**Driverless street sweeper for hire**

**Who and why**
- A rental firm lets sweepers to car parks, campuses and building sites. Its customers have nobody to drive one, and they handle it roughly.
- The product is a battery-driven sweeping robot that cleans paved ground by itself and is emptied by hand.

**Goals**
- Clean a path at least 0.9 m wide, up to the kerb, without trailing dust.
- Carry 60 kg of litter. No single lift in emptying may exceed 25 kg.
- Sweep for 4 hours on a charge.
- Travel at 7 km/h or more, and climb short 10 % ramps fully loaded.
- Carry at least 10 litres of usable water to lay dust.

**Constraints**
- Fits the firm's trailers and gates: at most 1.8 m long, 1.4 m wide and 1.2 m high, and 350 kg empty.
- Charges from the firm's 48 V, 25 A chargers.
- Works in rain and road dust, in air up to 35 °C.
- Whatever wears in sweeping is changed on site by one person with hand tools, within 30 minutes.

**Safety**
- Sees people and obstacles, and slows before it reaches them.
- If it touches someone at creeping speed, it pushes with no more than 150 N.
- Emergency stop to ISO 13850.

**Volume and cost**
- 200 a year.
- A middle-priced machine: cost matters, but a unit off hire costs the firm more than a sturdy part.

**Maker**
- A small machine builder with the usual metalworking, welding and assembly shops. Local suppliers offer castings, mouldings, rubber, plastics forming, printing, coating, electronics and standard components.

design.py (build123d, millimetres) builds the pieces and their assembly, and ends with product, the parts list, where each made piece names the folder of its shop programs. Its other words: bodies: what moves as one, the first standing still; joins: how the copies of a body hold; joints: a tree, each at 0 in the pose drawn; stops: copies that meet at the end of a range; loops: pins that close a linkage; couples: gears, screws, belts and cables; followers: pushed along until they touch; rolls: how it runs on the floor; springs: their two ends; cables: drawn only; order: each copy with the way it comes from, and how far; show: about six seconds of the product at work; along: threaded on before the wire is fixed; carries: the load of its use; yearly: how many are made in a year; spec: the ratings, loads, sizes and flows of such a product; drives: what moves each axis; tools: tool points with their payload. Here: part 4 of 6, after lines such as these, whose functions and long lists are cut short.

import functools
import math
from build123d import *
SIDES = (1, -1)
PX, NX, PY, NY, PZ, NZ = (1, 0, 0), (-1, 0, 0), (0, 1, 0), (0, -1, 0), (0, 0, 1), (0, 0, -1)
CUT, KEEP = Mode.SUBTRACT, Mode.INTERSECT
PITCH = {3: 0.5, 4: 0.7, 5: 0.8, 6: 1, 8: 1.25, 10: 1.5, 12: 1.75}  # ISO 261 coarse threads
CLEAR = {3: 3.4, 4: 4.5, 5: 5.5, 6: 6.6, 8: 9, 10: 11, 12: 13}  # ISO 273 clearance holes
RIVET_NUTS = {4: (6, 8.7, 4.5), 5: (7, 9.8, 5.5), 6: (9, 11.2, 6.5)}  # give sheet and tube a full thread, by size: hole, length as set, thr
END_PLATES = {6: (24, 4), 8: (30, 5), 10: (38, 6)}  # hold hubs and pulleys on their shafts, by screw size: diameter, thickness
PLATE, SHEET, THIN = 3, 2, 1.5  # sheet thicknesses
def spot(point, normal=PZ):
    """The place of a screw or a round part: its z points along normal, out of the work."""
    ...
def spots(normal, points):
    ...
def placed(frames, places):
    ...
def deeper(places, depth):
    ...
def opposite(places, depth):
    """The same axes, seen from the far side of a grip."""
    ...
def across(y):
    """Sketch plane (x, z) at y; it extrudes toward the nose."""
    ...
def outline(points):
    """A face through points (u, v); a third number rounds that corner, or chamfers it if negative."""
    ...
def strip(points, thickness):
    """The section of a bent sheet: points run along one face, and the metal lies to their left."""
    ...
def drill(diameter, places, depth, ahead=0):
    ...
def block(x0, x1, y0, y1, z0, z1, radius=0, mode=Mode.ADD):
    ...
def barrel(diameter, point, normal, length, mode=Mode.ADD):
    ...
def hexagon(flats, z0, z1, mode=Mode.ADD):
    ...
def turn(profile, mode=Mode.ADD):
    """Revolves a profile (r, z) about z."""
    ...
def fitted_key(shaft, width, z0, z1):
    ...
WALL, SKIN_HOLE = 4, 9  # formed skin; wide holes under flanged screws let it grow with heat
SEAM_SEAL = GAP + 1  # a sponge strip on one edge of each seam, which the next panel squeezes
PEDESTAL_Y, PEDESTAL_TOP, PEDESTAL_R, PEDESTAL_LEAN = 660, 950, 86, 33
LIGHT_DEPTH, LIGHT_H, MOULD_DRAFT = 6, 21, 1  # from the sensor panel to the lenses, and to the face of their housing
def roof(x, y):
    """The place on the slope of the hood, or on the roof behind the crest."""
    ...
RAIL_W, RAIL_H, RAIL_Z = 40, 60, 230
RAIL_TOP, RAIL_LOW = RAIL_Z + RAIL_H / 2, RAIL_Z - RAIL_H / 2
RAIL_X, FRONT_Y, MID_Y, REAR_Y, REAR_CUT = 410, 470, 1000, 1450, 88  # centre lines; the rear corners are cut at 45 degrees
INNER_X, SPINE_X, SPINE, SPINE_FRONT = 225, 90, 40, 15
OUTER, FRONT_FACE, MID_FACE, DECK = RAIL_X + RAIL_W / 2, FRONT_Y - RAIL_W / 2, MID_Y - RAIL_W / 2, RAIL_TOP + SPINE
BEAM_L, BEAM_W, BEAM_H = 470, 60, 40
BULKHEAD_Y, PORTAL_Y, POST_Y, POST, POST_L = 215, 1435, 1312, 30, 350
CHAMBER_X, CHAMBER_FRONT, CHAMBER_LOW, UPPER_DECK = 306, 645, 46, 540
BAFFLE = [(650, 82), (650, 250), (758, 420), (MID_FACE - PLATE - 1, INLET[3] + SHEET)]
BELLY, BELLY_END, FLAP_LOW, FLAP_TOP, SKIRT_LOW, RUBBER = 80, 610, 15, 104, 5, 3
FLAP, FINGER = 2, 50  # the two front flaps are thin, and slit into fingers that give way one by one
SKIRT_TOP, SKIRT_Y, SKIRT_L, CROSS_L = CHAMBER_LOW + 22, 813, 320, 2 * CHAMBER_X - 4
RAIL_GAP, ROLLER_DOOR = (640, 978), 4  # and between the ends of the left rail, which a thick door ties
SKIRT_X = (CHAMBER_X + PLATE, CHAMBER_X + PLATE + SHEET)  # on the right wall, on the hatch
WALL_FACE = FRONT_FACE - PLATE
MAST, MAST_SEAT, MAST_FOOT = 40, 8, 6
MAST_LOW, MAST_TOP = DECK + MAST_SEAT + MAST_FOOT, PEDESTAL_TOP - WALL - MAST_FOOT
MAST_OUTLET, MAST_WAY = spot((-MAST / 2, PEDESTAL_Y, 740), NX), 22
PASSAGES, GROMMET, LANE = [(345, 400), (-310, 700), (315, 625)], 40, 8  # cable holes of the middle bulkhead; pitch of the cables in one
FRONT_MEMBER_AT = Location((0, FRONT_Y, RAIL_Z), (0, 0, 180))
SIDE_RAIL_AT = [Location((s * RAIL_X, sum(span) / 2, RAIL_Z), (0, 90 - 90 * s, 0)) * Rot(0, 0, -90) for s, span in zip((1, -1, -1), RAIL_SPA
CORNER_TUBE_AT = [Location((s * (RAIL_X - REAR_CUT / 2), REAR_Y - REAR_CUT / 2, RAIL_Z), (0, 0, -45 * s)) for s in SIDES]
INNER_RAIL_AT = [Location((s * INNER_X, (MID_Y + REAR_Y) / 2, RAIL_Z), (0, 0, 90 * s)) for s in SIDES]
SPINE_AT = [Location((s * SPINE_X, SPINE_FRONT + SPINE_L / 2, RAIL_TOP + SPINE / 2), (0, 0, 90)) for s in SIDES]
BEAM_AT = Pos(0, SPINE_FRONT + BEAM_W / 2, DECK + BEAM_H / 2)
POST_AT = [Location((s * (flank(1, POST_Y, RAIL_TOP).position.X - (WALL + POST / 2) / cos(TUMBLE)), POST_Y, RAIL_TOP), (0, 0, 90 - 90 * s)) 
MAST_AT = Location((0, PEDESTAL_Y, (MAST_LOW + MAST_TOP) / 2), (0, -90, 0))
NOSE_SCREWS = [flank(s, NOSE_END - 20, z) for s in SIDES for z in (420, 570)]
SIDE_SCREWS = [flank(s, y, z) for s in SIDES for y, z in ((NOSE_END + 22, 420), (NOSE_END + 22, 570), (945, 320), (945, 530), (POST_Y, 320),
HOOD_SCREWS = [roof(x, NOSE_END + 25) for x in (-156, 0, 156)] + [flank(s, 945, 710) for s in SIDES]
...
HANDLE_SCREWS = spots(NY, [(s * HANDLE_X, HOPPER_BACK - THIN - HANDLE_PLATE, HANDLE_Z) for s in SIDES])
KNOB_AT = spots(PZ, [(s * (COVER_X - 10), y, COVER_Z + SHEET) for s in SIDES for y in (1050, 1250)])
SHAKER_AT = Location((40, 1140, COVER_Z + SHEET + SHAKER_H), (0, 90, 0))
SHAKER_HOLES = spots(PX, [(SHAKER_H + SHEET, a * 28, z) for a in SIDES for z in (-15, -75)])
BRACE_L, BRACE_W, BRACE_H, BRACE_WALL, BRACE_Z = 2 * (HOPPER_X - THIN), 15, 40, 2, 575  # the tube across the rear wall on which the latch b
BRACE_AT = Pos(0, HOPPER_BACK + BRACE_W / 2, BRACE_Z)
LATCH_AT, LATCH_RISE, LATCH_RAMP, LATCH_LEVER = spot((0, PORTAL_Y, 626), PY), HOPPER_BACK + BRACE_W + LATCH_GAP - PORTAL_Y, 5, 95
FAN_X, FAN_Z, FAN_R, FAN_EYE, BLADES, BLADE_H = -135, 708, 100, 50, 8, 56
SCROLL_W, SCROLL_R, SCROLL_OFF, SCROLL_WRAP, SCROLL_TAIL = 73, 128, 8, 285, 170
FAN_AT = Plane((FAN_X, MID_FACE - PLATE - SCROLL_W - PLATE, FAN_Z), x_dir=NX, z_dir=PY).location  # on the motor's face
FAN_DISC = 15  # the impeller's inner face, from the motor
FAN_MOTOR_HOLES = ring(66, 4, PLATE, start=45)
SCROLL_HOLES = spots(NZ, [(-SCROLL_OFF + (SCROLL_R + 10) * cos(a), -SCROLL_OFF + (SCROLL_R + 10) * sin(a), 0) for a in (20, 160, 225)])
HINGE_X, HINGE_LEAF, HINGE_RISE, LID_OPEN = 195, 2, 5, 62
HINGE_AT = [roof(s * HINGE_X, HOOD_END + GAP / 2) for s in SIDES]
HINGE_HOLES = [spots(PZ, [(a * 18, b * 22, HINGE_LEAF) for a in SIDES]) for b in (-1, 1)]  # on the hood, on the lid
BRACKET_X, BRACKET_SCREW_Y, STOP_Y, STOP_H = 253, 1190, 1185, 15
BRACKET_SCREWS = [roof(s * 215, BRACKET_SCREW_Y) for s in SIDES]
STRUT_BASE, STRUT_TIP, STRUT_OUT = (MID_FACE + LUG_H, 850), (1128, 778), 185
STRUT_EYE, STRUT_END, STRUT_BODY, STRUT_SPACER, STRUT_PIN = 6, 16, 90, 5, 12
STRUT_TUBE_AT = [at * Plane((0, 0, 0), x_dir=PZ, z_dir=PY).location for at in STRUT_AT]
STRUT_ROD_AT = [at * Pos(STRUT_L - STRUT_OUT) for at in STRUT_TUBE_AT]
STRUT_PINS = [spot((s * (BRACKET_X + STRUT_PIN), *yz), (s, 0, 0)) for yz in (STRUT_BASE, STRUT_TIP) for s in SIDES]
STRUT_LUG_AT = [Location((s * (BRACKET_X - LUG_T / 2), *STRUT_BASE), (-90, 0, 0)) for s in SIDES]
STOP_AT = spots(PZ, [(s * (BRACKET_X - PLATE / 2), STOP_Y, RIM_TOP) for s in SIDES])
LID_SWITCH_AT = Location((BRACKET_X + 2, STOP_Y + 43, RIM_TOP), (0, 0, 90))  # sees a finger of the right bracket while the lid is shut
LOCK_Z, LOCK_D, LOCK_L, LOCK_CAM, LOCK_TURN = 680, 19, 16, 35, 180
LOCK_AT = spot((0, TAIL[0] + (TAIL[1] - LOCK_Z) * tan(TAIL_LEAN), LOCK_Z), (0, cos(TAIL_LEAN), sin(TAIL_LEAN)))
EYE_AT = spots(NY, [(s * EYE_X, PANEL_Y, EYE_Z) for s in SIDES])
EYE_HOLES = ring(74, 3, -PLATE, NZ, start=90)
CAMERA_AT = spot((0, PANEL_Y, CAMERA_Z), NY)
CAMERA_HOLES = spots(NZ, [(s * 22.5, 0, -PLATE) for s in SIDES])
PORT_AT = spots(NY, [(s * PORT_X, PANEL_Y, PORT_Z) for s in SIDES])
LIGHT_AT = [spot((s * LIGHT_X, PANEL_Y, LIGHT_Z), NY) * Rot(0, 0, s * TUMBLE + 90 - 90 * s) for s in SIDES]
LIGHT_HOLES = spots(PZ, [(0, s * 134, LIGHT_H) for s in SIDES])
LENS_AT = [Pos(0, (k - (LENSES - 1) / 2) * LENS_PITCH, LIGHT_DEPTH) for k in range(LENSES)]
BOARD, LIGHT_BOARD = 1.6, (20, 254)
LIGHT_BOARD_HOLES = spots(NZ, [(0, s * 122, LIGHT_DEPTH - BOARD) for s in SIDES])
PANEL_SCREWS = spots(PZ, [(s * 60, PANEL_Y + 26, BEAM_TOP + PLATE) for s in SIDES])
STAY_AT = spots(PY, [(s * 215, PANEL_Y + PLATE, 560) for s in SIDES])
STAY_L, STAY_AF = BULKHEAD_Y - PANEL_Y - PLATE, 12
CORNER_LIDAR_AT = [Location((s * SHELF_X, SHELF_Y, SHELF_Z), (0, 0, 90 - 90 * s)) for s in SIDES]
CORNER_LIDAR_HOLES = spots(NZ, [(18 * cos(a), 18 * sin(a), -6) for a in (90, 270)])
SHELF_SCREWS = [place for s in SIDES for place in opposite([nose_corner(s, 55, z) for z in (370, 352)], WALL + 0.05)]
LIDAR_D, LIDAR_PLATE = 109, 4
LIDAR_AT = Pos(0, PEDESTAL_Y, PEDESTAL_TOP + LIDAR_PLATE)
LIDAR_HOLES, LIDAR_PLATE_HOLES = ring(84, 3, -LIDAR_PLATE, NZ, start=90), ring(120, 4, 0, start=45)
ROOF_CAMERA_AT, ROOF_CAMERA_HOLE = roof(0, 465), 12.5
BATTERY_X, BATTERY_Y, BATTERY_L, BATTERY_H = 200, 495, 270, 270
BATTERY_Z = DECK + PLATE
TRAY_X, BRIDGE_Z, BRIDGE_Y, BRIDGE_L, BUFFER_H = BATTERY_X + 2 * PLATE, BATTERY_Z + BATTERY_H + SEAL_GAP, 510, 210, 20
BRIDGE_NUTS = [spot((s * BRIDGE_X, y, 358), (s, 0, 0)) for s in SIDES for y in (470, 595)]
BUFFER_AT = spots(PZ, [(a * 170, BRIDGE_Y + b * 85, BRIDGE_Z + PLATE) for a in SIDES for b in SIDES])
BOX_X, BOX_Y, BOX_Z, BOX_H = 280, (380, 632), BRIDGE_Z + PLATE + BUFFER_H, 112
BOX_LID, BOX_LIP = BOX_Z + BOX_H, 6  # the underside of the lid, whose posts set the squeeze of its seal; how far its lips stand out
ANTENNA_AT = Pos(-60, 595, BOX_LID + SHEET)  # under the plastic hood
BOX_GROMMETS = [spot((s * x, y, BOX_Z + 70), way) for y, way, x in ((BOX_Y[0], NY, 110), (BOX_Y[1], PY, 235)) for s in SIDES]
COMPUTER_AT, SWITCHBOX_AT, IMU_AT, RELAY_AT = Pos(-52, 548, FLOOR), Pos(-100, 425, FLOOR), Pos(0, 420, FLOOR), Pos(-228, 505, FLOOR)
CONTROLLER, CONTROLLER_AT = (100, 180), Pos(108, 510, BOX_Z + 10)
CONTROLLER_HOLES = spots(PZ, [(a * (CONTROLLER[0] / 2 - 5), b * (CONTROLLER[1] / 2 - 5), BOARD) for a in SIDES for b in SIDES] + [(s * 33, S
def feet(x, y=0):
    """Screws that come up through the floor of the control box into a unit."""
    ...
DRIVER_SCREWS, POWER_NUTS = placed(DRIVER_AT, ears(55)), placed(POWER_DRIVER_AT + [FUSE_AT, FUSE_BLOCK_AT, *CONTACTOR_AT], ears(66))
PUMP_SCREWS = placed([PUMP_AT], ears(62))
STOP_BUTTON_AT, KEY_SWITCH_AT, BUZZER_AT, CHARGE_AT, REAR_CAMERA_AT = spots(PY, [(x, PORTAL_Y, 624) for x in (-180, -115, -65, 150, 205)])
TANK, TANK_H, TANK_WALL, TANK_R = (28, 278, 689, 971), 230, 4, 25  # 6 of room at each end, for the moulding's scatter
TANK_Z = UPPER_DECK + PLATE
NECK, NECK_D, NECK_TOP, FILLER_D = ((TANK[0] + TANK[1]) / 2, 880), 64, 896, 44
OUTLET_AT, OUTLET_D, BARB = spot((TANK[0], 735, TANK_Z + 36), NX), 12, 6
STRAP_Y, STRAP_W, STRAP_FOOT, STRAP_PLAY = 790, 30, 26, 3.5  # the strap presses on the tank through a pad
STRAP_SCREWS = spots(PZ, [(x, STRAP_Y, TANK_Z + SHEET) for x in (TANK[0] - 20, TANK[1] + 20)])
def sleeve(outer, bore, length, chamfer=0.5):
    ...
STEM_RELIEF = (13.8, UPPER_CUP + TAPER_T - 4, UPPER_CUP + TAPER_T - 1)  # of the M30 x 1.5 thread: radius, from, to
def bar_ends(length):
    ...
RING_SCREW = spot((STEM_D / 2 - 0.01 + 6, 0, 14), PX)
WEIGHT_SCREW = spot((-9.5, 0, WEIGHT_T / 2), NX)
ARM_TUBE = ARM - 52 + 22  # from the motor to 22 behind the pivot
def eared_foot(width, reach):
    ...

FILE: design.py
def make_charge_socket():
    with BuildPart() as socket:
        turn([(0, -30), (12, -30), (12, -14), (14, -14), (14, 0), (19, 0), (19, 4), (16, 4), (16, 20, -1), (0, 20)])
        for d, x, y in ((5, 6, 0), (5, -6, 0), (2.5, 3, 8), (2.5, -3, 8)):  # sleeves of the two poles and of the pilot loop, sunk in the insulator
            barrel(d, (x, y, 20), NZ, 16, CUT)
        block(-2, 2, -17, -13, 8, 20, mode=CUT)  # keyway
    return socket.part


def make_socket_cap():
    with BuildPart() as cap:
        turn([(15.5, 5), (18.5, 5), (18.5, 23, 2), (0, 23), (0, 20), (15.5, 20)])
    return cap.part


def make_isolator():
    with BuildPart() as isolator:  # its key comes out when it is off
        turn([(0, -48), (27, -48, 3), (27, -PLATE), (11, -PLATE), (11, 12), (8, 12), (8, 20), (0, 20)])
        block(-10, 10, -3, 3, 20, 48, 2)
        for s in SIDES:
            barrel(16, (s * 12, 0, -48), NZ, 18)  # studs in their boots
    return isolator.part


def panel_unit(height, face):
    """A sealed unit for a hole of 22, with a sunk face."""
    with BuildPart() as case:
        turn([(0, -40), (10, -40), (10, -14), (11, -14), (11, 0), (14.75, 0), (14.75, height, 1.5), (face / 2, height), (face / 2, height - 1.5), (0, height - 1.5)])
    return case.part


def make_rear_ranger():
    return panel_unit(6, 18)


def make_buzzer():
    return panel_unit(12, 8)


def make_grommet(hole, panel):
    r = hole / 2
    with BuildPart() as grommet:
        turn([(r - 4, 3, 1), (r + 4, 3, 1.5), (r + 4, 0), (r, 0), (r, -panel), (r + hole / 20, -panel), (r - 1, -panel - 3), (r - 4, -panel - 3, 1)])
    return grommet.part


def lane(k):
    """The offset of one of nine cables that lie side by side in a grommet."""
    return LANE * (k % 3 - 1), LANE * (k // 3 - 1)


def make_box_grommet():
    with BuildPart() as grommet:  # each cable pierces its own hole of the membrane, which grips it; spare holes keep their plugs
        add(make_grommet(GROMMET, SHEET))
        barrel(GROMMET - 6, (0, 0, 0), NZ, SHEET)
        drill(6, spots(PZ, [(*lane(k), 0) for k in range(9)]), SHEET)
    return grommet.part


@functools.cache
def tank_form(inset):
    x0, x1, y0, y1 = TANK
    with BuildPart() as form:
        block(x0 + inset, x1 - inset, y0 + inset, y1 - inset, TANK_Z + inset, TANK_Z + TANK_H - inset)
        fillet(form.edges(), TANK_R - inset)
        neck = outline([(0, TANK_Z + TANK_H - 10), (NECK_D / 2 - inset, TANK_Z + TANK_H - 10), (NECK_D / 2 - inset, NECK_TOP - inset, 8 - inset), (0, NECK_TOP - inset)])
        add(Pos(*NECK, 0) * Solid.revolve(Plane.XZ * neck, 360, Axis.Z))
        fillet(form.edges(Select.NEW).filter_by(GeomType.CIRCLE), 8 + inset)
    return form.part


def make_tank():
    with BuildPart() as tank:
        add(tank_form(0))
        add(tank_form(TANK_WALL), mode=CUT)
        drill(FILLER_D, [Pos(*NECK, NECK_TOP)], 8)
        drill(OUTLET_D, [OUTLET_AT], 8)
    return tank.part


def make_tank_strap():
    x0, x1, top = TANK[0] - SHEET - STRAP_PLAY, TANK[1] + SHEET + STRAP_PLAY, TANK_Z + TANK_H + SEAL_GAP + SHEET
    with BuildPart() as strap:
        section = strip([(x1 + STRAP_FOOT, TANK_Z + SHEET), (x1, TANK_Z + SHEET), (x1, top), (x0, top), (x0, TANK_Z + SHEET), (x0 - STRAP_FOOT, TANK_Z + SHEET)], SHEET)
        extrude(across(STRAP_Y) * section, amount=STRAP_W / 2, both=True)
        drill(CLEAR[6], STRAP_SCREWS, SHEET)
    return strap.part


def make_filler_cap():
    with BuildPart() as cap:
        r = FILLER_D / 2 + 0.2
        turn([(0, -14), (r - 2, -14), (r + 0.7, -7), (r, -5), (r, 0), (37, 0), (37, 7, 3), (0, 8)])  # a bead snaps under the neck's rim
    return cap.part


def make_tank_outlet():
    with BuildPart() as outlet:
        r = OUTLET_D / 2 + 0.2
        turn([(2, -11), (r - 1, -11), (r + 0.6, -5), (r, -5), (r, 0), (10, 0), (10, 4), (BARB / 2, 4), (BARB / 2, 18), (2, 18)])  # a barb holds behind the wall
    return outlet.part


def make_pump():
    with BuildPart() as pump:
        eared_foot(50, 62)
        barrel(50, (0, -10, 27), PY, 60)
        block(-26, 26, -50, -10, 3, 54, 6)
        for x, y, way in ((26, -30, PX), (-26, -36, NX), (-26, -24, NX)):  # inlet and two outlets
            barrel(BARB, (x, y, 36), way, 12)
    return pump.part


def make_nozzle():
    with BuildPart() as nozzle:
        turn([(0, -24), (BARB / 2, -24), (BARB / 2, -12), (6, -12), (6, 0), (14, 0), (14, 26, 2), (9, 28), (7, 40), (0, 40)])
        hexagon(28, 2, 12)
        block(-8, 8, -8, 0, 33, 36, mode=CUT)  # the fan of water leaves downward
    return nozzle.part


# ================================================================ Standard parts
HEADS = {"ISO4762": {3: (5.5, 3, 2.5), 4: (7, 4, 3), 5: (8.5, 5, 4), 6: (10, 6, 5), 8: (13, 8, 6)},  # diameter, height, key
         "ISO7380": {4: (7.6, 2.2, 2.5), 5: (9.5, 2.75, 3), 6: (10.5, 3.3, 4)},
         "ISO4017": {8: (13, 5.3, 0), 10: (16, 6.4, 0), 12: (18, 7.5, 0)},
         "ISO10642": {5: (11.2, 3.1, 3), 6: (13.44, 3.72, 4)}, "ISO4026": {4: (4, 0, 2), 6: (6, 0, 3)}, "TAPPING": {2.9: (5.5, 2.4, 2), 4.2: (8, 3.4, 3)}}
SHOULDERS = {6: (5, 9.5, 10, 4.5, 3), 8: (6, 11, 13, 5.5, 4), 12: (10, 16, 18, 9, 6), 16: (12, 18, 24, 11, 8)}  # ISO 7379: thread, its length, head, its height, key
NUTS = {5: (8, 4.7, 6.2), 6: (10, 5.2, 7), 8: (13, 6.8, 9.2), 10: (16, 8.4, 11.4), 12: (18, 10.8, 14.4)}  # ISO 7040: flats, hexagon's height, height


@functools.cache
def make_screw(name):
    standard, size = name.split()
    d, length = map(float, size.lstrip("M").split("x"))
    head, height, key = HEADS[standard][d]
    with BuildPart() as screw:
        turn([(0, -length), (d / 2, -length, -0.1 * d), (d / 2, 0), (0, 0)])
        if standard == "ISO4017":
            hexagon(head, 0, height)
        elif standard == "ISO10642":
            turn([(0, 0), (head / 2, 0), (d / 2, -height), (0, -height)])
        elif standard == "ISO7380":
            turn([(0, 0), (head / 2, 0), (head / 2, 0.2 * height), (0.38 * head, 0.7 * height), (0.22 * head, height), (0, height)])
        elif height:
            turn([(0, 0), (head / 2, 0), (head / 2, height, -0.08 * d), (0, height)])
        if key:
            top = 0 if standard == "ISO10642" else height
            hexagon(key, top - 0.35 * d, top, CUT)
    return screw.part


@functools.cache
def make_shoulder_screw(d, length):
    thread, tail, head, height, key = SHOULDERS[d]
    with BuildPart() as screw:
        turn([(0, -length - tail), (thread / 2, -length - tail, -0.6), (thread / 2, -length), (d / 2 - 0.02, -length), (d / 2 - 0.02, 0), (head / 2, 0), (head / 2, height, -0.6), (0, height)])
        hexagon(key, height / 2, height, CUT)
    return screw.part


@functools.cache
def make_nut(d):
    flats, low, high = NUTS[d]
    with BuildPart() as nut:
        hexagon(flats, 0, low)
        turn([(0, low), (0.47 * flats, low), (0.4 * flats, high), (0, high)])
        drill(d, [Location()], 0, high)
    return nut.part


def make_thin_nut(d, flats, height):
    with BuildPart() as nut:
        hexagon(flats, 0, height)
        drill(d, [Location()], 0, height)
    return nut.part


def make_rivet_nut(d):
    hole, length, thread = RIVET_NUTS[d]
    with BuildPart() as nut:  # as set; without its sunk head and the collar that folds behind the wall
        turn([(d / 2, -length), (hole / 2, -length, -0.4), (hole / 2, 0), (0.58 * d, 0), (0.58 * d, thread - length), (d / 2, thread - length)])
    return nut.part


def make_clinch_stud(d, length):
    with BuildPart() as stud:
        turn([(0, 0), (d / 2, 0), (d / 2, length, -0.6), (0, length)])
    return stud.part


def make_flange_screw():
    with BuildPart() as screw:  # ISO 7380-2, M6 x 16
        add(make_screw("ISO7380 M6x16"))
        turn([(3, 0), (6.8, 0), (6.8, 1.2, -0.4), (3, 1.2)])
    return screw.part


def make_key(shaft, width, z0, z1):
    with BuildPart() as key:
        fitted_key(shaft, width, z0, z1)
    return key.part


def make_bush(bore, length=12):
    with BuildPart() as bush:
        turn([(bore / 2 + 0.02, 1), (bore / 2 + 4, 1), (bore / 2 + 4, 0), (bore / 2 + 1.02, 0), (bore / 2 + 1.02, 1 - length, -0.5), (bore / 2 + 0.02, 1 - length)])
    return bush.part


def make_bearing_inner():
    return sleeve(28.6, BALL_BORE, BALL_W, 0.4)


def make_bearing_outer():
    with BuildPart() as outer:
        turn([(14.35, 0.3), (20, 0.3), (20, 0), (BALL_OD / 2, 0, -0.4), (BALL_OD / 2, BALL_W, -0.4), (20, BALL_W), (20, BALL_W - 0.3), (14.35, BALL_W - 0.3)])
    return outer.part


def make_tube_plug(w, h, wall=3):
    x, y = w / 2 - wall, h / 2 - wall
    with BuildPart() as plug:  # its ribs are drawn as one face, bent to the tube's bore
        block(-w / 2, w / 2, -h / 2, h / 2, 0, 3, wall + 1)
        block(-x, x, -y, y, -12, 0, 1.5)
        block(2 - x, x - 2, 2 - y, y - 2, -12, 0, 1, CUT)
    return plug.part


# ================================================================ Bill of materials: what each piece is, and where its copies stand
HERE = [Location()]
SKIN, FRAME, ZINC = ("ASA", "white paint"), ("mild steel S235", "#1c1d20 paint"), ("mild steel S235", "zinc steel")
TURNED, ALLOY, BLACK_ALLOY = ("steel C45", "zinc steel"), ("aluminium 5052-H32", "aluminium"), ("aluminium 5052-H32", "#1c1d20 paint")
STAINLESS = ("stainless steel 304", "stainless steel")
HUB_ALLOY, MOULDED, SKIRT, SPONGE = ("aluminium 6061-T6", "aluminium"), ("ASA", "#141518 plastic"), ("rubber EPDM", "black rubber"), ("foam", "black rubber")


def made(stuff, places=HERE, **more):
    return {"material": stuff[0], "finish": stuff[1], **more}, places


def bought(name, places, material="steel", finish="zinc steel", **more):
    return {"bought": name, "material": material, "finish": finish, **more}, places


def standard(name, places, finish="stainless steel"):
    return {"bought": name, "finish": finish}, places


def thread(d, place, length, male=False, pitch=None):
    """A thread that runs from a place down its axis."""
    return {"male": male, "d": d, "pitch": pitch or PITCH[d], "from": tuple(place.position), "to": tuple((place * Pos(0, 0, -length)).position)}


def tapped(d, places, length, skip=0):
    return [thread(d, place, length) for place in deeper(places, skip)]


def on_face(holes):
    return [Pos(at.position.X, at.position.Y, 0) for at in holes]


def stud(d, length, pitch=None):
    return [thread(d, Location(), length, True, pitch)]


def shoulder_screw(d, length, places):
    size, tail = SHOULDERS[d][:2]
    return bought(f"shoulder screw ISO7379 {d} x {length}, M{size}", places, finish="blackened steel", threads=[thread(size, Pos(0, 0, -length), tail, True)])


def flange_screw(places):
    return bought("flanged button head screw M6 x 16, ISO 7380-2", places, finish="stainless steel", threads=stud(6, 16))


def rivet_nuts(d):
    _, length, threaded = RIVET_NUTS[d]
    return bought(f"blind rivet nut M{d}, countersunk head, sheet 0.5-3, steel", [at for _, at in NUT_SEATS[d]], threads=tapped(d, [Location()], threaded, length - threaded))


def post(length, places):
    return bought(f"male-female hexagon standoff M6 x {length} + 8, 10 across flats, steel", places, threads=stud(6, 8) + tapped(6, [Pos(0, 0, length)], 14))


def grommet(hole, panel, places):
    return bought(f"open rubber grommet, hole {hole}, bore {hole - 8}, groove {panel}", places, "rubber", "black rubber")


def bush(bore, places):
    return bought(f"flanged plain bush {bore} x {bore + 2} x 12, flange {bore + 8}, plastic", places, "acetal (POM)", "grey plastic")


def seam_strip(length):
    return bought(f"self-adhesive EPDM sponge strip {SEAM_SEAL} x {WALL}, {length} long", HERE, "foam", "#dcdee0 rubber", flexible=True)


def plug(w, h, places, wall=3):
    return bought(f"ribbed plug for tube {w} x {h} x {wall}", places, "LDPE", "black plastic")


def unit(name, places, grams, finish="#1c1d20 paint", material="aluminium", **more):
    return bought(name, places, material, finish, grams=grams, **more)

def mirror_pair(x, y=0, z=0, turned=0):
    return [Location((s * x, y, z), (0, 0, s * turned)) for s in SIDES]


def ends(frames, half, axis=PZ):
    """Both ends of a sleeve that lies about the middle of each frame."""
    return placed(frames, [spot(Vector(axis) * (s * half), Vector(axis) * s) for s in SIDES])


TAPER_AT = [spot((0, STEER_Y, LOWER_CONE + TAPER_T), NZ), Pos(0, STEER_Y, UPPER_CUP)]
SKIRT_AT = [Location((s * x, SKIRT_Y, SKIRT_TOP - 11), (0, 0, s * 90)) for s, x in zip(SIDES, SKIRT_X)]
HOPPER_SIDE_AT = [Location((s * HOPPER_X, HOPPER_Y, 0), (0, 0, 90 - 90 * s)) for s in SIDES]
RING_AT, COUPLING_AT = Pos(0, STEER_Y, RING_Z), Pos(0, STEER_Y, COUPLING_Z)
FRONT_BOLT = [spot((LEG_X + FORK_LEG, STEER_Y, FRONT_R), PX)]
BEARING_AT = ends([FRONT_AXLE_AT], FRONT_SEAT) + deeper(HOUSING_AT, -BEARING_X)
HUB_AT = deeper(BRUSH_AT, -BRUSH_H) + deeper([FAN_AT], -FAN_DISC)
SMALL_ENDS = opposite(HUB_AT[:2], 4) + deeper(HUB_AT[2:], -HUB_L) + deeper([DRIVE_AT], -BELT_X - PULLEY_W / 2 - 1.5)
ROLLER_ENDS = [ROLLER_AT[0] * Pos(0, 0, BELT_X + PULLEY_W / 2), ROLLER_AT[1] * Pos(0, 0, IDLER_END + 0.5)]
AXLE_ENDS = deeper(AXLE_AT, -HUB_END)
WEIGHT_AT = SHAKER_AT * Pos(0, 0, 8)
SWITCH_SCREWS = placed(SWITCH_AT + [HOPPER_SWITCH_AT, LID_SWITCH_AT], SWITCH_HOLES)
CLAMPED = RUBBER + PLATE  # a skirt and its strip
NUT_SEATS = {d: [(copy, at) for copy, screws, grip in rows for at in deeper(screws, grip)] for d, rows in {  # the copy, its screws, and how thick what they hold is
    4: [("Front beam-1", SWITCH_SCREWS[:4], 16), ("Middle bulkhead-1", SWITCH_SCREWS[4:6], 16), ("Sensor panel-1", placed(LIGHT_AT, LIGHT_HOLES), LIGHT_H)],
    5: [("Front wall-1", FLAP_SCREWS, FLAP + PLATE), ("Baffle-1", CHAMBER_FLAP_SCREWS, FLAP + PLATE), ("Drive wall-1", SKIRT_SCREWS[:2], CLAMPED), ("Hatch-1", SKIRT_SCREWS[2:], CLAMPED),
        ("Idler wall-1", HATCH_SCREWS, SHEET), ("Middle bulkhead-1", REAR_SKIRT_SCREWS, CLAMPED), ("Middle bulkhead-1", placed(HINGE_AT, HINGE_HOLES[0]), HINGE_LEAF + WALL),
        ("Right lid bracket-1", placed(HINGE_AT[:1], HINGE_HOLES[1]), HINGE_LEAF + WALL), ("Left lid bracket-1", placed(HINGE_AT[1:], HINGE_HOLES[1]), HINGE_LEAF + WALL),
        ("Front bulkhead-1", DRIVER_SCREWS[:6], 3), ("Upper deck-1", DRIVER_SCREWS[6:] + PUMP_SCREWS, 3)],
    6: [("Front bulkhead-1", FRONT_TAB_SCREWS, WALL), ("Middle bulkhead-1", MIDDLE_TAB_SCREWS, WALL), ("Middle bulkhead-1", placed([FAN_AT], SCROLL_HOLES), PLATE + SCROLL_W),
        ("Panel post-1", SIDE_SCREWS[4:6], WALL), ("Panel post-2", SIDE_SCREWS[10:], WALL), ("Right lid bracket-1", BRACKET_SCREWS[:1], WALL), ("Left lid bracket-1", BRACKET_SCREWS[1:], WALL),
        ("Front member-1", WALL_SCREWS, PLATE), ("Side rail-1", DOOR_SCREWS[:3], SHEET), ("Front beam-1", PANEL_SCREWS, PLATE),
        ("Rail stub-1", DOOR_SCREWS[3:6], ROLLER_DOOR), ("Short rail-1", DOOR_SCREWS[6:], ROLLER_DOOR), ("Mast-1", MAST_TIE, PLATE), ("Upper deck-1", STRAP_SCREWS, SHEET)],
}.items()}

SERVO = "brushless servo motor 48 V 200 W with encoder and planetary gearbox 100:1, 80 frame"
TRANSAXLE = "transaxle with brushless motor 48 V 800 W, gearbox 21:1, differential, encoder and spring-applied brake 24 V with hand release"
BRUSH_MOTOR = "brushless gear motor 48 V 90 W 30:1, 80 frame, IP65"
ROLLER_MOTOR = "brushless motor 48 V 800 W 3000 rpm, IP65"
FAN_MOTOR, SHAKER_MOTOR = "brushless motor 48 V 150 W 3000 rpm", "DC motor 24 V 45 W 3000 rpm with foot"
ACTUATOR = f"linear actuator 24 V 1500 N 6 mm/s, stroke {STROKE}, self-locking, with end switches, position potentiometer and long fork, IP66"
TAPER_BEARING, ENCODER = "taper roller bearing 30206, 30 x 62 x 17.25", "magnet ring 51, bore 20, of an absolute encoder"
FRONT_WHEEL, REAR_WHEEL = "solid rubber wheel 170 x 66 on an aluminium centre, for two bearings 6204", f"solid rubber wheel 300 x 80 on a steel disc, 4 holes on 84, offset {TRACK // 2 - HUB_FACE}"
SIDE_BRUSH, ROLLER_BRUSH = "side brush 510, polypropylene bristles on a 220 disc", "roller brush 280 x 600, polypropylene bristles on a core, bore 40"
PANEL_FILTER, LATCH, HINGE = "pleated panel air filter 440 x 287 x 60, polyester", "quarter-turn lever latch with a ramped tongue and friction spring, stud M8", "butt hinge 60 x 64, stainless"
STRUT, DEPTH_CAMERA = f"gas spring with eyes 6/15, stroke 60, length {STRUT_OUT}, 150 N", "stereo depth camera 5 V 3 W, USB"
SWITCH, LOCK = "inductive proximity switch 24 V, range 5, flat case 26 x 34", f"half-turn wafer lock M{LOCK_D} x {LOCK_L} with a screwed-on cam of {LOCK_CAM}"
ROOF_LIDAR, STOP_BUTTON = "16-line lidar 12 V 8 W, Ethernet", "emergency stop button, hole 22, mushroom 40, two break contacts 24 V 3 A"
SLIDE = f"heavy-duty over-travel ball-bearing drawer slide {SLIDE_H} x {SLIDE_T} x {SLIDE_L}, travel {HOPPER_PULL}, with end stops, 110 kg a pair"

# Every screw in metal that has no lock nut goes in with medium thread locker; hubs and pulleys are driven by their keys, not by their end screws.
BILL = {
    # Shell
    "Nose": made(SKIN),
    "Hood": made(SKIN),
    "Lid": made(SKIN),
    "Right panel": made(SKIN),
    "Left panel": made(SKIN),
    "Nose seal": seam_strip(1650),
    "Hood seal": seam_strip(1100),
    "Right belt seal": seam_strip(1230),
    "Left belt seal": seam_strip(1230),
    "Neck seal": made(SPONGE, deeper([roof(*NECK)], WALL)),
    "Right shelf": made(("PA12", "white paint")),
    "Left shelf": made(("PA12", "white paint")),
    "Nose screw": flange_screw(NOSE_SCREWS),
    "Panel screw": flange_screw(SIDE_SCREWS),
    "Hood screw": flange_screw(HOOD_SCREWS),
    "Shelf screw": standard("TAPPING 4.2x13", SHELF_SCREWS),
    # Chassis
    "Front member": made(FRAME, [FRONT_MEMBER_AT]),
    "Side rail": made(FRAME, SIDE_RAIL_AT[:1]),
    "Rail stub": made(FRAME, SIDE_RAIL_AT[1:2]),
    "Short rail": made(FRAME, SIDE_RAIL_AT[2:]),
    "Corner tube": made(FRAME, CORNER_TUBE_AT),
    "Middle member": made(FRAME, [Pos(0, MID_Y, RAIL_Z)]),
    "Rear member": made(FRAME, [Pos(0, REAR_Y, RAIL_Z)]),
    "Inner rail": made(FRAME, INNER_RAIL_AT),
    "Spine": made(FRAME, SPINE_AT),
    "Front beam": made(FRAME, [BEAM_AT]),
    "Short sleeve": made(FRAME, deeper(COLUMN_BOLTS, COLUMN_T + PLATE + RAIL_W) + deeper(HEAD_BOLTS, SPINE)),
    "Long sleeve": made(FRAME, deeper(HANGER_BOLTS, HANGER_FOOT + RAIL_H)),
    "Panel post": made(FRAME, POST_AT),
    "Axle plate": made(FRAME, mirror_pair(INNER_X, AXLE_Y, RAIL_LOW - AXLE_PLATE)),
    "Nose plate": made(FRAME),
    "Nozzle bracket": made(FRAME, NOZZLE_AT),
    "Rod guide": made(FRAME, deeper(ROD_AT, -GUIDE_Y)),
    "Lift post": made(FRAME, [Pos(LIFT_X, 0, 0)]),
    "Mast seat": made(FRAME),
    "Front bulkhead": made(FRAME),
    "Middle bulkhead": made(FRAME),
    "Portal": made(FRAME),
    "Drive wall": made(FRAME, [Pos(CHAMBER_X + PLATE / 2, 0, 0)]),
    "Idler wall": made(FRAME, [Pos(-CHAMBER_X - PLATE / 2, 0, 0)]),
    "Baffle": made(FRAME),
    "Upper deck": made(FRAME),
    "Battery tray": made(FRAME),
    "Filter deck": made(FRAME),
    "Filter box": made(FRAME),
    "Filter rim": made(FRAME),
    "Filter stop": made(FRAME),
    "Hopper stop": made(FRAME, HOPPER_STOP_AT),
    "Strut lug": made(FRAME, STRUT_LUG_AT),
    "Rivet nut M4": rivet_nuts(4),
    "Rivet nut M5": rivet_nuts(5),
    "Rivet nut M6": rivet_nuts(6),
    "Spine plug": plug(SPINE, SPINE, [spot((s * SPINE_X, SPINE_FRONT, RAIL_TOP + SPINE / 2), NY) for s in SIDES]),
    "Beam plug": plug(BEAM_H, BEAM_W, ends([BEAM_AT], BEAM_L / 2, PX)),
    "Rail plug": plug(RAIL_W, RAIL_H, [spot((-RAIL_X, y, RAIL_Z), facing) for y, facing in zip(RAIL_GAP, (PY, NY))]),
    "Mast": made(FRAME, [MAST_AT]),
    "Mast foot": made(FRAME),
    "Mast head": made(FRAME, [Pos(0, PEDESTAL_Y, MAST_TOP + MAST_FOOT)]),
    "Mast bolt": standard("ISO4762 M8x16", MAST_BOLTS),
    "Mast tie": standard("ISO4762 M6x16", MAST_TIE),
    "Front wall": made(FRAME),
    "Wall screw": standard("ISO7380 M6x16", WALL_SCREWS, "blackened steel"),
    "Front flap": made(("rubber NR", "#7a1620 rubber"), [Pos(0, WALL_FACE, FLAP_TOP - 11)]),
    "Flap strip": made(FRAME, [Pos(0, WALL_FACE - FLAP, FLAP_TOP - 11)]),
    "Side skirt": made(SKIRT, SKIRT_AT),
    "Side strip": made(FRAME, [at * Pos(0, -RUBBER, 0) for at in SKIRT_AT]),
    "Rear skirt": made(SKIRT, [Location((0, MID_FACE, SKIRT_TOP - 11), (0, 0, 180))]),
    "Chamber flap": made(SKIRT, [Pos(0, BAFFLE[0][0], FLAP_TOP - 11)]),
    "Cross strip": made(FRAME, [Location((0, MID_FACE + RUBBER, SKIRT_TOP - 11), (0, 0, 180)), Pos(0, BAFFLE[0][0] - FLAP, FLAP_TOP - 11)]),
    "Hatch": made(FRAME),
    "Hatch screw": standard("ISO7380 M5x12", HATCH_SCREWS),
    "Flap screw": standard("ISO7380 M5x16", FLAP_SCREWS, "blackened steel"),
    "Skirt screw": standard("ISO7380 M5x16", SKIRT_SCREWS + REAR_SKIRT_SCREWS + CHAMBER_FLAP_SCREWS),
    "Side door": made(FRAME, mirror_pair(OUTER, DOOR_SCREWS[1].position.Y, RAIL_Z, 90)[:1]),
    "Roller door": made(FRAME),
    "Door screw": standard("ISO7380 M6x16", DOOR_SCREWS),
    # Bumper
    "Bumper bar": made(("mild steel S235", "#26292e paint"), [Pos(0, BUMPER_Y, BUMPER_Z)]),
    "Bumper rod": made(("mild steel S235", "#26292e paint"), ROD_AT),
    "Bumper flag": made(ZINC),
    "Bumper spring": made(("spring steel", "blackened steel"), deeper(ROD_AT, -SPRING_SEAT)),
    "Bumper cap": bought(f"cap over tube dia. {BUMPER_D}", CAP_AT, "TPE", "black plastic"),
    "Guide bush": bush(ROD_D, ends(deeper(ROD_AT, -GUIDE_Y - GUIDE_L / 2), GUIDE_L / 2)),
    "Flag screw": standard("ISO4762 M6x16", FLAG_SCREWS),
    "Bumper switch": unit(SWITCH, SWITCH_AT, 45, "black plastic", "PBT-GF30"),
    "Hopper switch": unit(SWITCH, [HOPPER_SWITCH_AT], 45, "black plastic", "PBT-GF30"),
    "Lid switch": unit(SWITCH, [LID_SWITCH_AT], 45, "black plastic", "PBT-GF30"),
    "Switch screw": standard("ISO4762 M4x25", SWITCH_SCREWS),
    # Steering
    "Fork plate": made(FRAME, [STEER_AT]),
    "Fork leg": made(FRAME, [STEER_AT, STEER_AT * Rot(0, 0, 180)]),
    "Stem flange": made(ZINC, [STEER_AT]),
    "Stem": made(("structural steel S355", "zinc steel"), [STEER_AT], threads=[thread(TAPER_BORE, Pos(0, 0, RING_Z), RING_Z - STEM_RELIEF[2], True, 1.5)]),
    "Steering head": made(FRAME, [STEER_AT]),
    "Head flange": made(FRAME, [STEER_AT]),
    "Head cap": made(ZINC, [STEER_AT]),
    "Coupling": made(TURNED, [COUPLING_AT]),
    "Pillar": made(ZINC, PILLAR_AT),
    "Servo plate": made(ZINC, [SERVO_AT]),
    "Axle sleeve": made(TURNED, [FRONT_AXLE_AT]),
    "Axle spacer": made(TURNED, ends([FRONT_AXLE_AT], FRONT_SEAT + BALL_W)),
    "Front tyre": unit(FRONT_WHEEL, [FRONT_AXLE_AT], 850, "#2b2b2d rubber", "rubber"),
    "Front rim": unit(FRONT_WHEEL, [FRONT_AXLE_AT], 850),
    "Bearing inner": standard("BEARING 6204 2RS", BEARING_AT, "steel"),
    "Bearing outer": standard("BEARING 6204 2RS", BEARING_AT, "steel"),
    "Taper cup": unit(TAPER_BEARING, TAPER_AT, 76, "steel", "steel"),
    "Taper cone": unit(TAPER_BEARING, TAPER_AT, 154, "steel", "steel"),
    "Stem seal": bought("radial shaft seal DIN3760 40 x 62 x 7, NBR", [Pos(0, STEER_Y, HEAD_LOW)], "rubber NBR", "black rubber"),
    "Stem nut": bought("lock nut KM6, M30 x 1.5, self-locking", [Pos(0, STEER_Y, UPPER_CUP + TAPER_T)], threads=[thread(TAPER_BORE, Pos(0, 0, 7), 7, pitch=1.5)]),
    "Encoder ring": unit(ENCODER, [RING_AT], 130, "steel", "steel", threads=tapped(4, [RING_SCREW], 6)),
    "Encoder reader": unit("read head 5 V for a magnetic ring encoder, SSI", [READER_AT], 32, "black plastic", "PBT-GF30"),
    "Steering servo": unit(SERVO, [SERVO_AT], 3750, threads=tapped(6, on_face(SERVO_HOLES), 14)),
    "Servo shaft": bought(SERVO, [SERVO_AT], finish="steel"),
    "Stem key": bought("parallel key 6 x 6 x 20, DIN 6885 form A", [STEER_AT], finish="steel"),
    "Front axle bolt": standard("ISO4017 M12x110", FRONT_BOLT, "zinc steel"),
    "Front axle nut": standard("ISO7040 M12", opposite(FRONT_BOLT, 2 * (LEG_X + FORK_LEG)), "zinc steel"),
    "Fork bolt": standard("ISO4017 M8x16", FORK_BOLTS, "zinc steel"),
    "Head bolt": standard("ISO4017 M8x65", HEAD_BOLTS, "zinc steel"),
    "Pillar screw": standard("ISO4762 M8x20", deeper(PILLAR_AT, -PILLAR_L - SERVO_PLATE)),
    "Servo screw": standard("ISO4762 M6x16", placed([SERVO_AT], SERVO_HOLES)),
    "Cap screw": standard("ISO4762 M4x10", placed([STEER_AT], CAP_SCREWS)),
    "Reader screw": standard("ISO4762 M3x14", placed([READER_AT], READER_HOLES)),
    "Coupling screw": standard("ISO4026 M6x8", placed([COUPLING_AT], COUPLING_SCREWS)),
    "Set screw": standard("ISO4026 M4x6", [RING_AT * RING_SCREW, WEIGHT_AT * WEIGHT_SCREW]),
    # Rear axle
    "Transaxle": unit(TRANSAXLE, [Pos(0, AXLE_Y, REAR_R)], 20000),
    "Half shaft": bought(TRANSAXLE, AXLE_AT, finish="steel", threads=tapped(10, [Pos(0, 0, HUB_END - 1)], 26)),
    "Rear hub": made(TURNED, AXLE_AT),
    "Rear tyre": unit(REAR_WHEEL, AXLE_AT, 2900, "#2b2b2d rubber", "rubber"),
    "Rear rim": unit(REAR_WHEEL, AXLE_AT, 2300, material="steel"),
    "Axle bolt": standard("ISO4017 M10x20", AXLE_BOLTS, "zinc steel"),
    "Wheel bolt": standard("ISO4017 M10x16", placed(AXLE_AT, WHEEL_HOLES), "zinc steel"),
    "Axle end plate": made(ZINC, AXLE_ENDS),
    "Axle screw": standard("ISO4017 M10x30", deeper(AXLE_ENDS, -END_PLATES[10][1]), "zinc steel"),
    # Side brushes and lifts
    "Brush column": made(FRAME, COLUMN_AT),
    "Lug": made(FRAME, LUG_AT[2:]),
    "Arm lug": made(FRAME, LUG_AT[:2]),
    "Arm tube": made(FRAME, placed(ARM_AT, [Location((0, 22 - ARM_TUBE / 2, 0), (0, 0, 90))])),
    "Arm boss": made(FRAME, placed(ARM_AT, [spot((-BOSS_L / 2, 0, 0), PX)])),
    "Motor plate": made(FRAME, BRUSH_MOTOR_AT),
    "Flange hub": made(HUB_ALLOY, HUB_AT),
    "Brush motor": unit(BRUSH_MOTOR, BRUSH_MOTOR_AT, 3100, threads=tapped(6, on_face(BRUSH_MOTOR_HOLES), 16)),
    "Brush shaft": bought(BRUSH_MOTOR, BRUSH_MOTOR_AT, finish="steel", threads=tapped(6, [Pos(0, 0, BRUSH_SHAFT)], 16)),
    "Brush disc": unit(SIDE_BRUSH, BRUSH_AT, 530, "#202226 plastic", "PP"),
    "Bristles": unit(SIDE_BRUSH, BRUSH_AT, 900, "#17181b plastic", "PP"),
    "Arm bush": bush(12, ends(ARM_AT, BOSS_L / 2, PX)),
    "Arm pin": shoulder_screw(12, COLUMN_W, ARM_PINS),
    "Arm nut": standard("ISO7040 M10", opposite(ARM_PINS, COLUMN_W), "zinc steel"),
    "Column bolt": standard("ISO4017 M8x60", COLUMN_BOLTS, "zinc steel"),
    "Column nut": standard("ISO7040 M8", opposite(COLUMN_BOLTS, COLUMN_T + PLATE + RAIL_W), "zinc steel"),
    "Brush motor screw": standard("ISO4762 M6x20", placed(BRUSH_MOTOR_AT, BRUSH_MOTOR_HOLES)),
    "Brush screw": standard("ISO4762 M6x25", placed(BRUSH_AT, deeper(HUB_HOLES, BRUSH_H - DISC_H))),
    "End plate": made(ZINC, SMALL_ENDS),
    "End screw": standard("ISO4762 M6x20", deeper(SMALL_ENDS, -END_PLATES[6][1])),
    "Lift case": unit(ACTUATOR, LIFT_AT, 670),
    "Lift rod": unit(ACTUATOR, [at * Pos(0, 0, out) for at, out in zip(LIFT_AT, LIFT_OUT)], 217, "stainless steel", "steel"),
    "Lift pin": shoulder_screw(PIN_D, 20, LIFT_PINS),
    "Lift nut": standard("ISO7040 M6", opposite(LIFT_PINS, 20), "zinc steel"),
    # Main roller
    "Hanger": made(FRAME, mirror_pair(HANGER_X + HANGER_T / 2)),
    "Hanger foot": made(FRAME, mirror_pair(HANGER_X + HANGER_T / 2)),
    "Hanger bolt": standard("ISO4017 M8x80", HANGER_BOLTS, "zinc steel"),
    "Hanger nut": standard("ISO7040 M8", opposite(HANGER_BOLTS, HANGER_FOOT + RAIL_H), "zinc steel"),
    "Cradle shaft": made(FRAME, [spot((0, *CRADLE), PX)]),
    "Drive arm": made(FRAME),
    "Idler arm": made(FRAME),
    "Idler plate": made(FRAME),
    "Idler screw": standard("ISO4762 M6x12", IDLER_SCREWS),
    "Belt guard": made(BLACK_ALLOY),
    "Guard post": post(GUARD_POST, GUARD_POSTS),
    "Guard screw": standard("ISO7380 M6x12", deeper(GUARD_POSTS, -GUARD_POST - SHEET)),
    "Cradle lever": made(FRAME, [Pos(LIFT_X, 0, 0)]),
    "Bearing housing": made(HUB_ALLOY, HOUSING_AT),
    "Bearing cover": made(ZINC, HOUSING_AT),
    "Drive hub": made(TURNED, ROLLER_AT[:1]),
    "Idler hub": made(TURNED, ROLLER_AT[1:]),
    "Pulley spacer": made(TURNED, deeper(ROLLER_AT[:1], -BEARING_X - BALL_W)),
    "Roller core": unit(ROLLER_BRUSH, ROLLER_AT[:1], 1900, "black plastic", "PP"),
    "Roller bristles": unit(ROLLER_BRUSH, ROLLER_AT[:1], 2600, "#17181b plastic", "PP"),
    "Roller motor": unit(ROLLER_MOTOR, [ROLLER_MOTOR_AT], 5900, threads=tapped(6, on_face(ROLLER_MOTOR_HOLES), 14)),
    "Roller motor shaft": bought(ROLLER_MOTOR, [ROLLER_MOTOR_AT], finish="steel", threads=tapped(6, [Pos(0, 0, MOTOR_END)], 16)),
    "Belt": bought(f"timing belt HTD {BELT_TEETH * BELT_PITCH}-5M-{BELT_W}", deeper([DRIVE_AT], -BELT_X), "rubber", "black rubber", flexible=True),
    "Small pulley": bought(f"timing pulley HTD 5M, {SMALL_TEETH} teeth, for a {BELT_W} belt, bore 14 with keyway", deeper([DRIVE_AT], -BELT_X), finish="steel"),
    "Large pulley": bought(f"timing pulley HTD 5M, {LARGE_TEETH} teeth, for a {BELT_W} belt, bore 20 with keyway", deeper(ROLLER_AT[:1], -BELT_X), "aluminium", "aluminium"),
    "Core key": bought("parallel key 8 x 7 x 36, DIN 6885 form A", ROLLER_AT[:1], finish="steel"),
    "Pulley key": bought("parallel key 6 x 6 x 20, DIN 6885 form A", ROLLER_AT[:1], finish="steel"),
    "Hanger bush": bush(16, [spot((s * HANGER_X, *CRADLE), (-s, 0, 0)) for s in SIDES]),
    "Cradle pin": shoulder_screw(16, 16, CRADLE_PINS),
    "Housing screw": standard("ISO4762 M6x20", placed(HOUSING_AT, HOUSING_HOLES)),
    "Roller motor screw": standard("ISO4762 M6x16", placed([ROLLER_MOTOR_AT], ROLLER_MOTOR_HOLES)),
    "Roller end plate": made(ZINC, ROLLER_ENDS),
    "Roller screw": standard("ISO4762 M8x20", deeper(ROLLER_ENDS, -END_PLATES[8][1])),
    # Hopper, filter and fan
    "Hopper tub": made(STAINLESS),
    "Hopper side": made(STAINLESS, HOPPER_SIDE_AT),
    "Hopper brace": made(STAINLESS, [BRACE_AT]),
    "Brace plug": plug(BRACE_H, BRACE_W, ends([BRACE_AT], BRACE_L / 2, PX), BRACE_WALL),
    "Slide bar": made(STAINLESS, SLIDE_AT),
    "Hopper handle": made(STAINLESS, [Pos(0, HOPPER_BACK, HANDLE_Z)]),
    "Handle plate": made(STAINLESS),
    "Handle screw": standard("ISO10642 M6x16", HANDLE_SCREWS),
    "Bin tub": made(ALLOY, BIN_AT),
    "Bin side": made(ALLOY, placed(BIN_AT, mirror_pair((BIN_W - THIN) / 2))),
    "Bin grip": made(HUB_ALLOY, placed(BIN_AT, [spot((THIN - BIN_W / 2, (BIN_FRONT + BIN_BACK) / 2, BIN_TOP - 20), PX)])),
    "Bin guide": made(STAINLESS, mirror_pair(BIN_PITCH / 2)),
    "Runner": made(FRAME, mirror_pair(SLIDE_X + PLATE / 2)),
    "Runner screw": standard("ISO7380 M5x8", placed(SLIDE_AT, RUNNER_HOLES)),
    "Slide outer rail": unit(SLIDE, SLIDE_AT, 560, "zinc steel", "steel", threads=tapped(5, RUNNER_HOLES, SLIDE_WEBS[0], PLATE)),
    "Slide middle rail": unit(SLIDE, SLIDE_AT, 520, "zinc steel", "steel"),
    "Slide inner rail": unit(SLIDE, SLIDE_AT, 400, "zinc steel", "steel"),
    "Slide screw": standard("ISO7380 M5x8", placed(SLIDE_AT, BAR_HOLES)),
    "Inlet seal": made(SPONGE, [across(MID_FACE + FOAM).location]),
    "Rim seal": made(SPONGE, placed(HOPPER_SIDE_AT, [Pos(HOPPER_RIM / 2 + 1, 0, HOPPER_TOP)])),
    "Door seal": made(SPONGE, [spot((0, PORTAL_Y, HOPPER_DOOR - 9), PY) * Rot(0, 0, 90)]),
    "Deck seal": made(SPONGE, [Pos(0, 0, FILTER_FLOOR)]),
    "Cover seal": made(SPONGE),
    "Filter cover": made(ALLOY),
    "Press rib": made(ALLOY, mirror_pair(RIB_X)),
    "Filter frame": unit(PANEL_FILTER, [Pos(0, 0, FILTER_Z)], 700, "black plastic", "PA6"),
    "Filter pleats": unit(PANEL_FILTER, [Pos(0, 0, FILTER_Z)], 600, "#e6e2d3 plastic", "PET"),
    "Cover knob": bought("star knob 30 with stud M6 x 16", KNOB_AT, "PA6", "black plastic", threads=stud(6, 16)),
    "Shaker motor": unit(SHAKER_MOTOR, [SHAKER_AT], 820, threads=tapped(5, SHAKER_HOLES, 10, SHEET)),
    "Shaker shaft": bought(SHAKER_MOTOR, [SHAKER_AT], finish="steel"),
    "Shaker weight": made(ZINC, [WEIGHT_AT]),
    "Shaker screw": standard("ISO7380 M5x10", placed([SHAKER_AT], SHAKER_HOLES)),
    "Scroll": made(FRAME, [FAN_AT]),
    "Scroll spacer": made(FRAME, placed([FAN_AT], opposite(SCROLL_HOLES, PLATE))),
    "Fan plate": made(FRAME, [FAN_AT]),
    "Impeller disc": made(ALLOY, HUB_AT[2:]),
    "Impeller blade": made(ALLOY, [HUB_AT[2] * Rot(0, 0, 360 * k / BLADES) for k in range(BLADES)]),
    "Impeller ring": made(ALLOY, deeper(HUB_AT[2:], -BLADE_H)),
    "Fan motor": unit(FAN_MOTOR, [FAN_AT], 1900, threads=tapped(5, on_face(FAN_MOTOR_HOLES), 12)),
    "Fan shaft": bought(FAN_MOTOR, [FAN_AT], finish="steel", threads=tapped(6, [Pos(0, 0, FAN_DISC + HUB_L - 1)], 16)),
    "Fan motor screw": standard("ISO7380 M5x12", placed([FAN_AT], FAN_MOTOR_HOLES)),

    "Impeller screw": standard("ISO7380 M6x10", placed(HUB_AT[2:], deeper(HUB_HOLES, -SHEET))),
    "Scroll screw": standard("ISO4762 M6x90", placed([FAN_AT], SCROLL_HOLES)),
    "Latch base": bought(LATCH, [LATCH_AT], threads=stud(8, 14)),
    "Latch tongue": bought(LATCH, [LATCH_AT]),
    "Latch nut": standard("ISO7040 M8", opposite([LATCH_AT], PLATE), "zinc steel"),
    # Lid
    "Right lid bracket": made(FRAME),
    "Left lid bracket": made(FRAME),
    "Hinge fixed leaf": bought(HINGE, HINGE_AT, finish="stainless steel"),
    "Hinge moving leaf": bought(HINGE, HINGE_AT, finish="stainless steel"),
    "Hood hinge screw": standard("ISO7380 M5x16", placed(HINGE_AT, HINGE_HOLES[0])),
    "Lid hinge screw": standard("ISO7380 M5x16", placed(HINGE_AT, HINGE_HOLES[1])),
    "Bracket screw": flange_screw(BRACKET_SCREWS),
    "Strut tube": unit(STRUT, STRUT_TUBE_AT, 53, material="steel"),
    "Strut rod": unit(STRUT, STRUT_ROD_AT, 27, "chrome", "steel"),
    "Strut pin": shoulder_screw(6, STRUT_PIN, STRUT_PINS),
    "Strut spacer": bought(f"round spacer M6 x {STRUT_SPACER}, plain, outside 10", deeper(STRUT_PINS, STRUT_PIN), "aluminium", "aluminium"),
    "Strut nut": standard("ISO7040 M5", opposite(STRUT_PINS[2:], STRUT_PIN + PLATE), "zinc steel"),
    "Lock barrel": unit(LOCK, [LOCK_AT], 18, "chrome", "zinc", threads=stud(LOCK_D, LOCK_L, 1)),
    "Lock plug": unit(LOCK, [LOCK_AT], 16, "chrome", "zinc"),
    "Lock cam": bought(LOCK, [LOCK_AT]),
    "Lock nut": bought(f"panel nut M{LOCK_D} x 1", opposite([LOCK_AT], WALL), threads=[thread(LOCK_D, Pos(0, 0, 3), 3, pitch=1)]),
    "Lid stop": bought(f"rubber buffer 20 x {STOP_H}, stud M6", STOP_AT, "rubber", "black rubber", threads=stud(6, 8)),
    # Sensors and lights
    "Sensor panel": made(BLACK_ALLOY),
    "Panel stay": made(HUB_ALLOY, STAY_AT),
    "Stay screw": standard("ISO7380 M6x16", opposite(STAY_AT, PLATE) + deeper(STAY_AT, -STAY_L - PLATE)),
    "Sensor panel screw": standard("ISO7380 M6x16", PANEL_SCREWS),
    "Eye": made(("ASA", "#161c28 plastic"), EYE_AT),
    "Ranger": unit("sealed ultrasonic ranger 5 V 0.3 W, flange 62", EYE_AT, 90, "#0e1016 plastic", "ABS"),
    "Eye screw": standard("TAPPING 4.2x13", placed(EYE_AT, EYE_HOLES)),
    "Camera case": unit(DEPTH_CAMERA, [CAMERA_AT], 120, "#33363b paint", threads=tapped(4, CAMERA_HOLES, 9, PLATE)),
    "Camera glass": unit(DEPTH_CAMERA, [CAMERA_AT], 12, "#0c0d10 plastic", "glass"),
    "Camera screw": standard("ISO4762 M4x10", placed([CAMERA_AT], CAMERA_HOLES)),
    "Port camera": unit("miniature camera 12 V 1 W, thread M12 x 1", PORT_AT + [REAR_CAMERA_AT], 25, threads=stud(12, 14, 1)),
    "Roof camera": unit("bullet camera 12 V 1 W, thread M12 x 1", [ROOF_CAMERA_AT], 45, "#565b66 paint", threads=stud(12, 16, 1)),
    "Thin nut": standard("ISO4035 M12x1", opposite(PORT_AT + NOZZLE_AT, PLATE) + opposite([ROOF_CAMERA_AT], WALL) + opposite([REAR_CAMERA_AT], PLATE) + opposite([ANTENNA_AT], SHEET)),
    "Light housing": made(MOULDED, LIGHT_AT),
    "Lens": bought("LED collimator lens 22, blue tint", placed(LIGHT_AT, LENS_AT), "acrylic", "#6db9e3 plastic"),
    "Light board": made(("FR4", "green"), deeper(LIGHT_AT, BOARD - LIGHT_DEPTH)),
    "Light board screw": standard("TAPPING 2.9x9.5", placed(LIGHT_AT, LIGHT_BOARD_HOLES)),
    "Light screw": standard("ISO4762 M4x30", placed(LIGHT_AT, LIGHT_HOLES)),
    "Corner lidar": unit("single-line lidar 12 V 3 W, 270 degrees, Ethernet and two zone outputs", CORNER_LIDAR_AT, 230, "#15161a paint", threads=tapped(4, CORNER_LIDAR_HOLES, 9, 6)),
    "Corner lidar screw": standard("ISO4762 M4x12", placed(CORNER_LIDAR_AT, CORNER_LIDAR_HOLES)),
    "Lidar base": unit(ROOF_LIDAR, [LIDAR_AT], 300, "aluminium", threads=tapped(5, LIDAR_HOLES, 9, LIDAR_PLATE)),
    "Lidar window": unit(ROOF_LIDAR, [LIDAR_AT], 400, "#12688c plastic", "PC"),
    "Lidar cap": unit(ROOF_LIDAR, [LIDAR_AT], 170, "aluminium"),
    "Lidar plate": made(("aluminium 5052-H32", "white paint"), [LIDAR_AT]),
    "Lidar screw": standard("ISO4762 M5x10", placed([LIDAR_AT], LIDAR_HOLES)),
    "Lidar plate screw": standard("ISO7380 M4x16", placed([LIDAR_AT], LIDAR_PLATE_HOLES)),
    # Battery, controls and water
    "Battery": unit("lithium iron phosphate battery 48 V 80 Ah with protection board, thermistor and switched charge port", [Pos(0, BATTERY_Y, BATTERY_Z)], 38000, "#27456e paint", "steel"),
    "Battery bridge": made(ALLOY),
    "Battery pad": made(SPONGE, mirror_pair(115, BRIDGE_Y, BRIDGE_Z)),
    "Tray stud": standard("STUD M6x15", deeper(BRIDGE_NUTS, 2 * PLATE), "zinc steel"),
    "Bridge nut": standard("ISO7040 M6", BRIDGE_NUTS, "zinc steel"),
    "Box buffer": bought(f"rubber mount 25 x {BUFFER_H}, two sockets M6", BUFFER_AT, "rubber", "black rubber", threads=tapped(6, bar_ends(BUFFER_H), 8)),
    "Buffer screw": standard("ISO7380 M6x10", opposite(BUFFER_AT, PLATE)),
    "Control box": made(BLACK_ALLOY),  # box, ends and lid are coated inside and out, to shed the heat of the units
    "Box end": made(BLACK_ALLOY, mirror_pair(BOX_X - SHEET / 2)),
    "Box lid": made(BLACK_ALLOY),
    "Box seal": made(SPONGE, [Pos(0, 0, BOX_LID)]),
    "Antenna": unit("mobile radio and satellite antenna, IP67, thread M12 x 1", [ANTENNA_AT], 60, "black plastic", "ABS", threads=stud(12, 12, 1)),
    "Box post": post(BOX_H - SHEET, deeper(BUFFER_AT, -BUFFER_H - SHEET)),
    "Box screw": standard("ISO7380 M6x12", deeper(BUFFER_AT, -BUFFER_H - BOX_H - SHEET)),
    "Box grommet": bought(f"membrane cable entry IP65 for nine cables, hole {GROMMET}, groove {SHEET}", BOX_GROMMETS, "rubber", "black rubber"),
    "Bulkhead grommet": grommet(GROMMET, PLATE, spots(PY, [(x, MID_FACE, z) for x, z in PASSAGES])),
    "Mast grommet": grommet(MAST_WAY, PLATE, [MAST_OUTLET]),
    "Head grommet": grommet(MAST_WAY, MAST_FOOT, [Pos(0, PEDESTAL_Y, MAST_TOP + MAST_FOOT)]),
    "Controller board": made(("FR4", "green"), [CONTROLLER_AT]),
    "Standoff": standard("STANDOFF M3x10", placed([CONTROLLER_AT], deeper(CONTROLLER_HOLES, BOARD + 10))),
    "Board screw": standard("ISO4762 M3x8", placed([CONTROLLER_AT], CONTROLLER_HOLES)),
    "Computer": unit("fanless industrial computer 12 V 45 W with CAN in and out and mobile radio, for air up to 70 C", [COMPUTER_AT], 1900, threads=tapped(4, feet(85, 55), 9, SHEET)),
    "Network switch": unit("Ethernet switch 12 V 3 W, 5 ports, feeds 12 V through them, for air up to 70 C", [SWITCHBOX_AT], 220, threads=tapped(4, feet(28), 9, SHEET)),
    "Inertial unit": unit("inertial sensor 5 V 0.5 W, USB", [IMU_AT], 50, "#c8641e paint", threads=tapped(4, feet(13), 9, SHEET)),
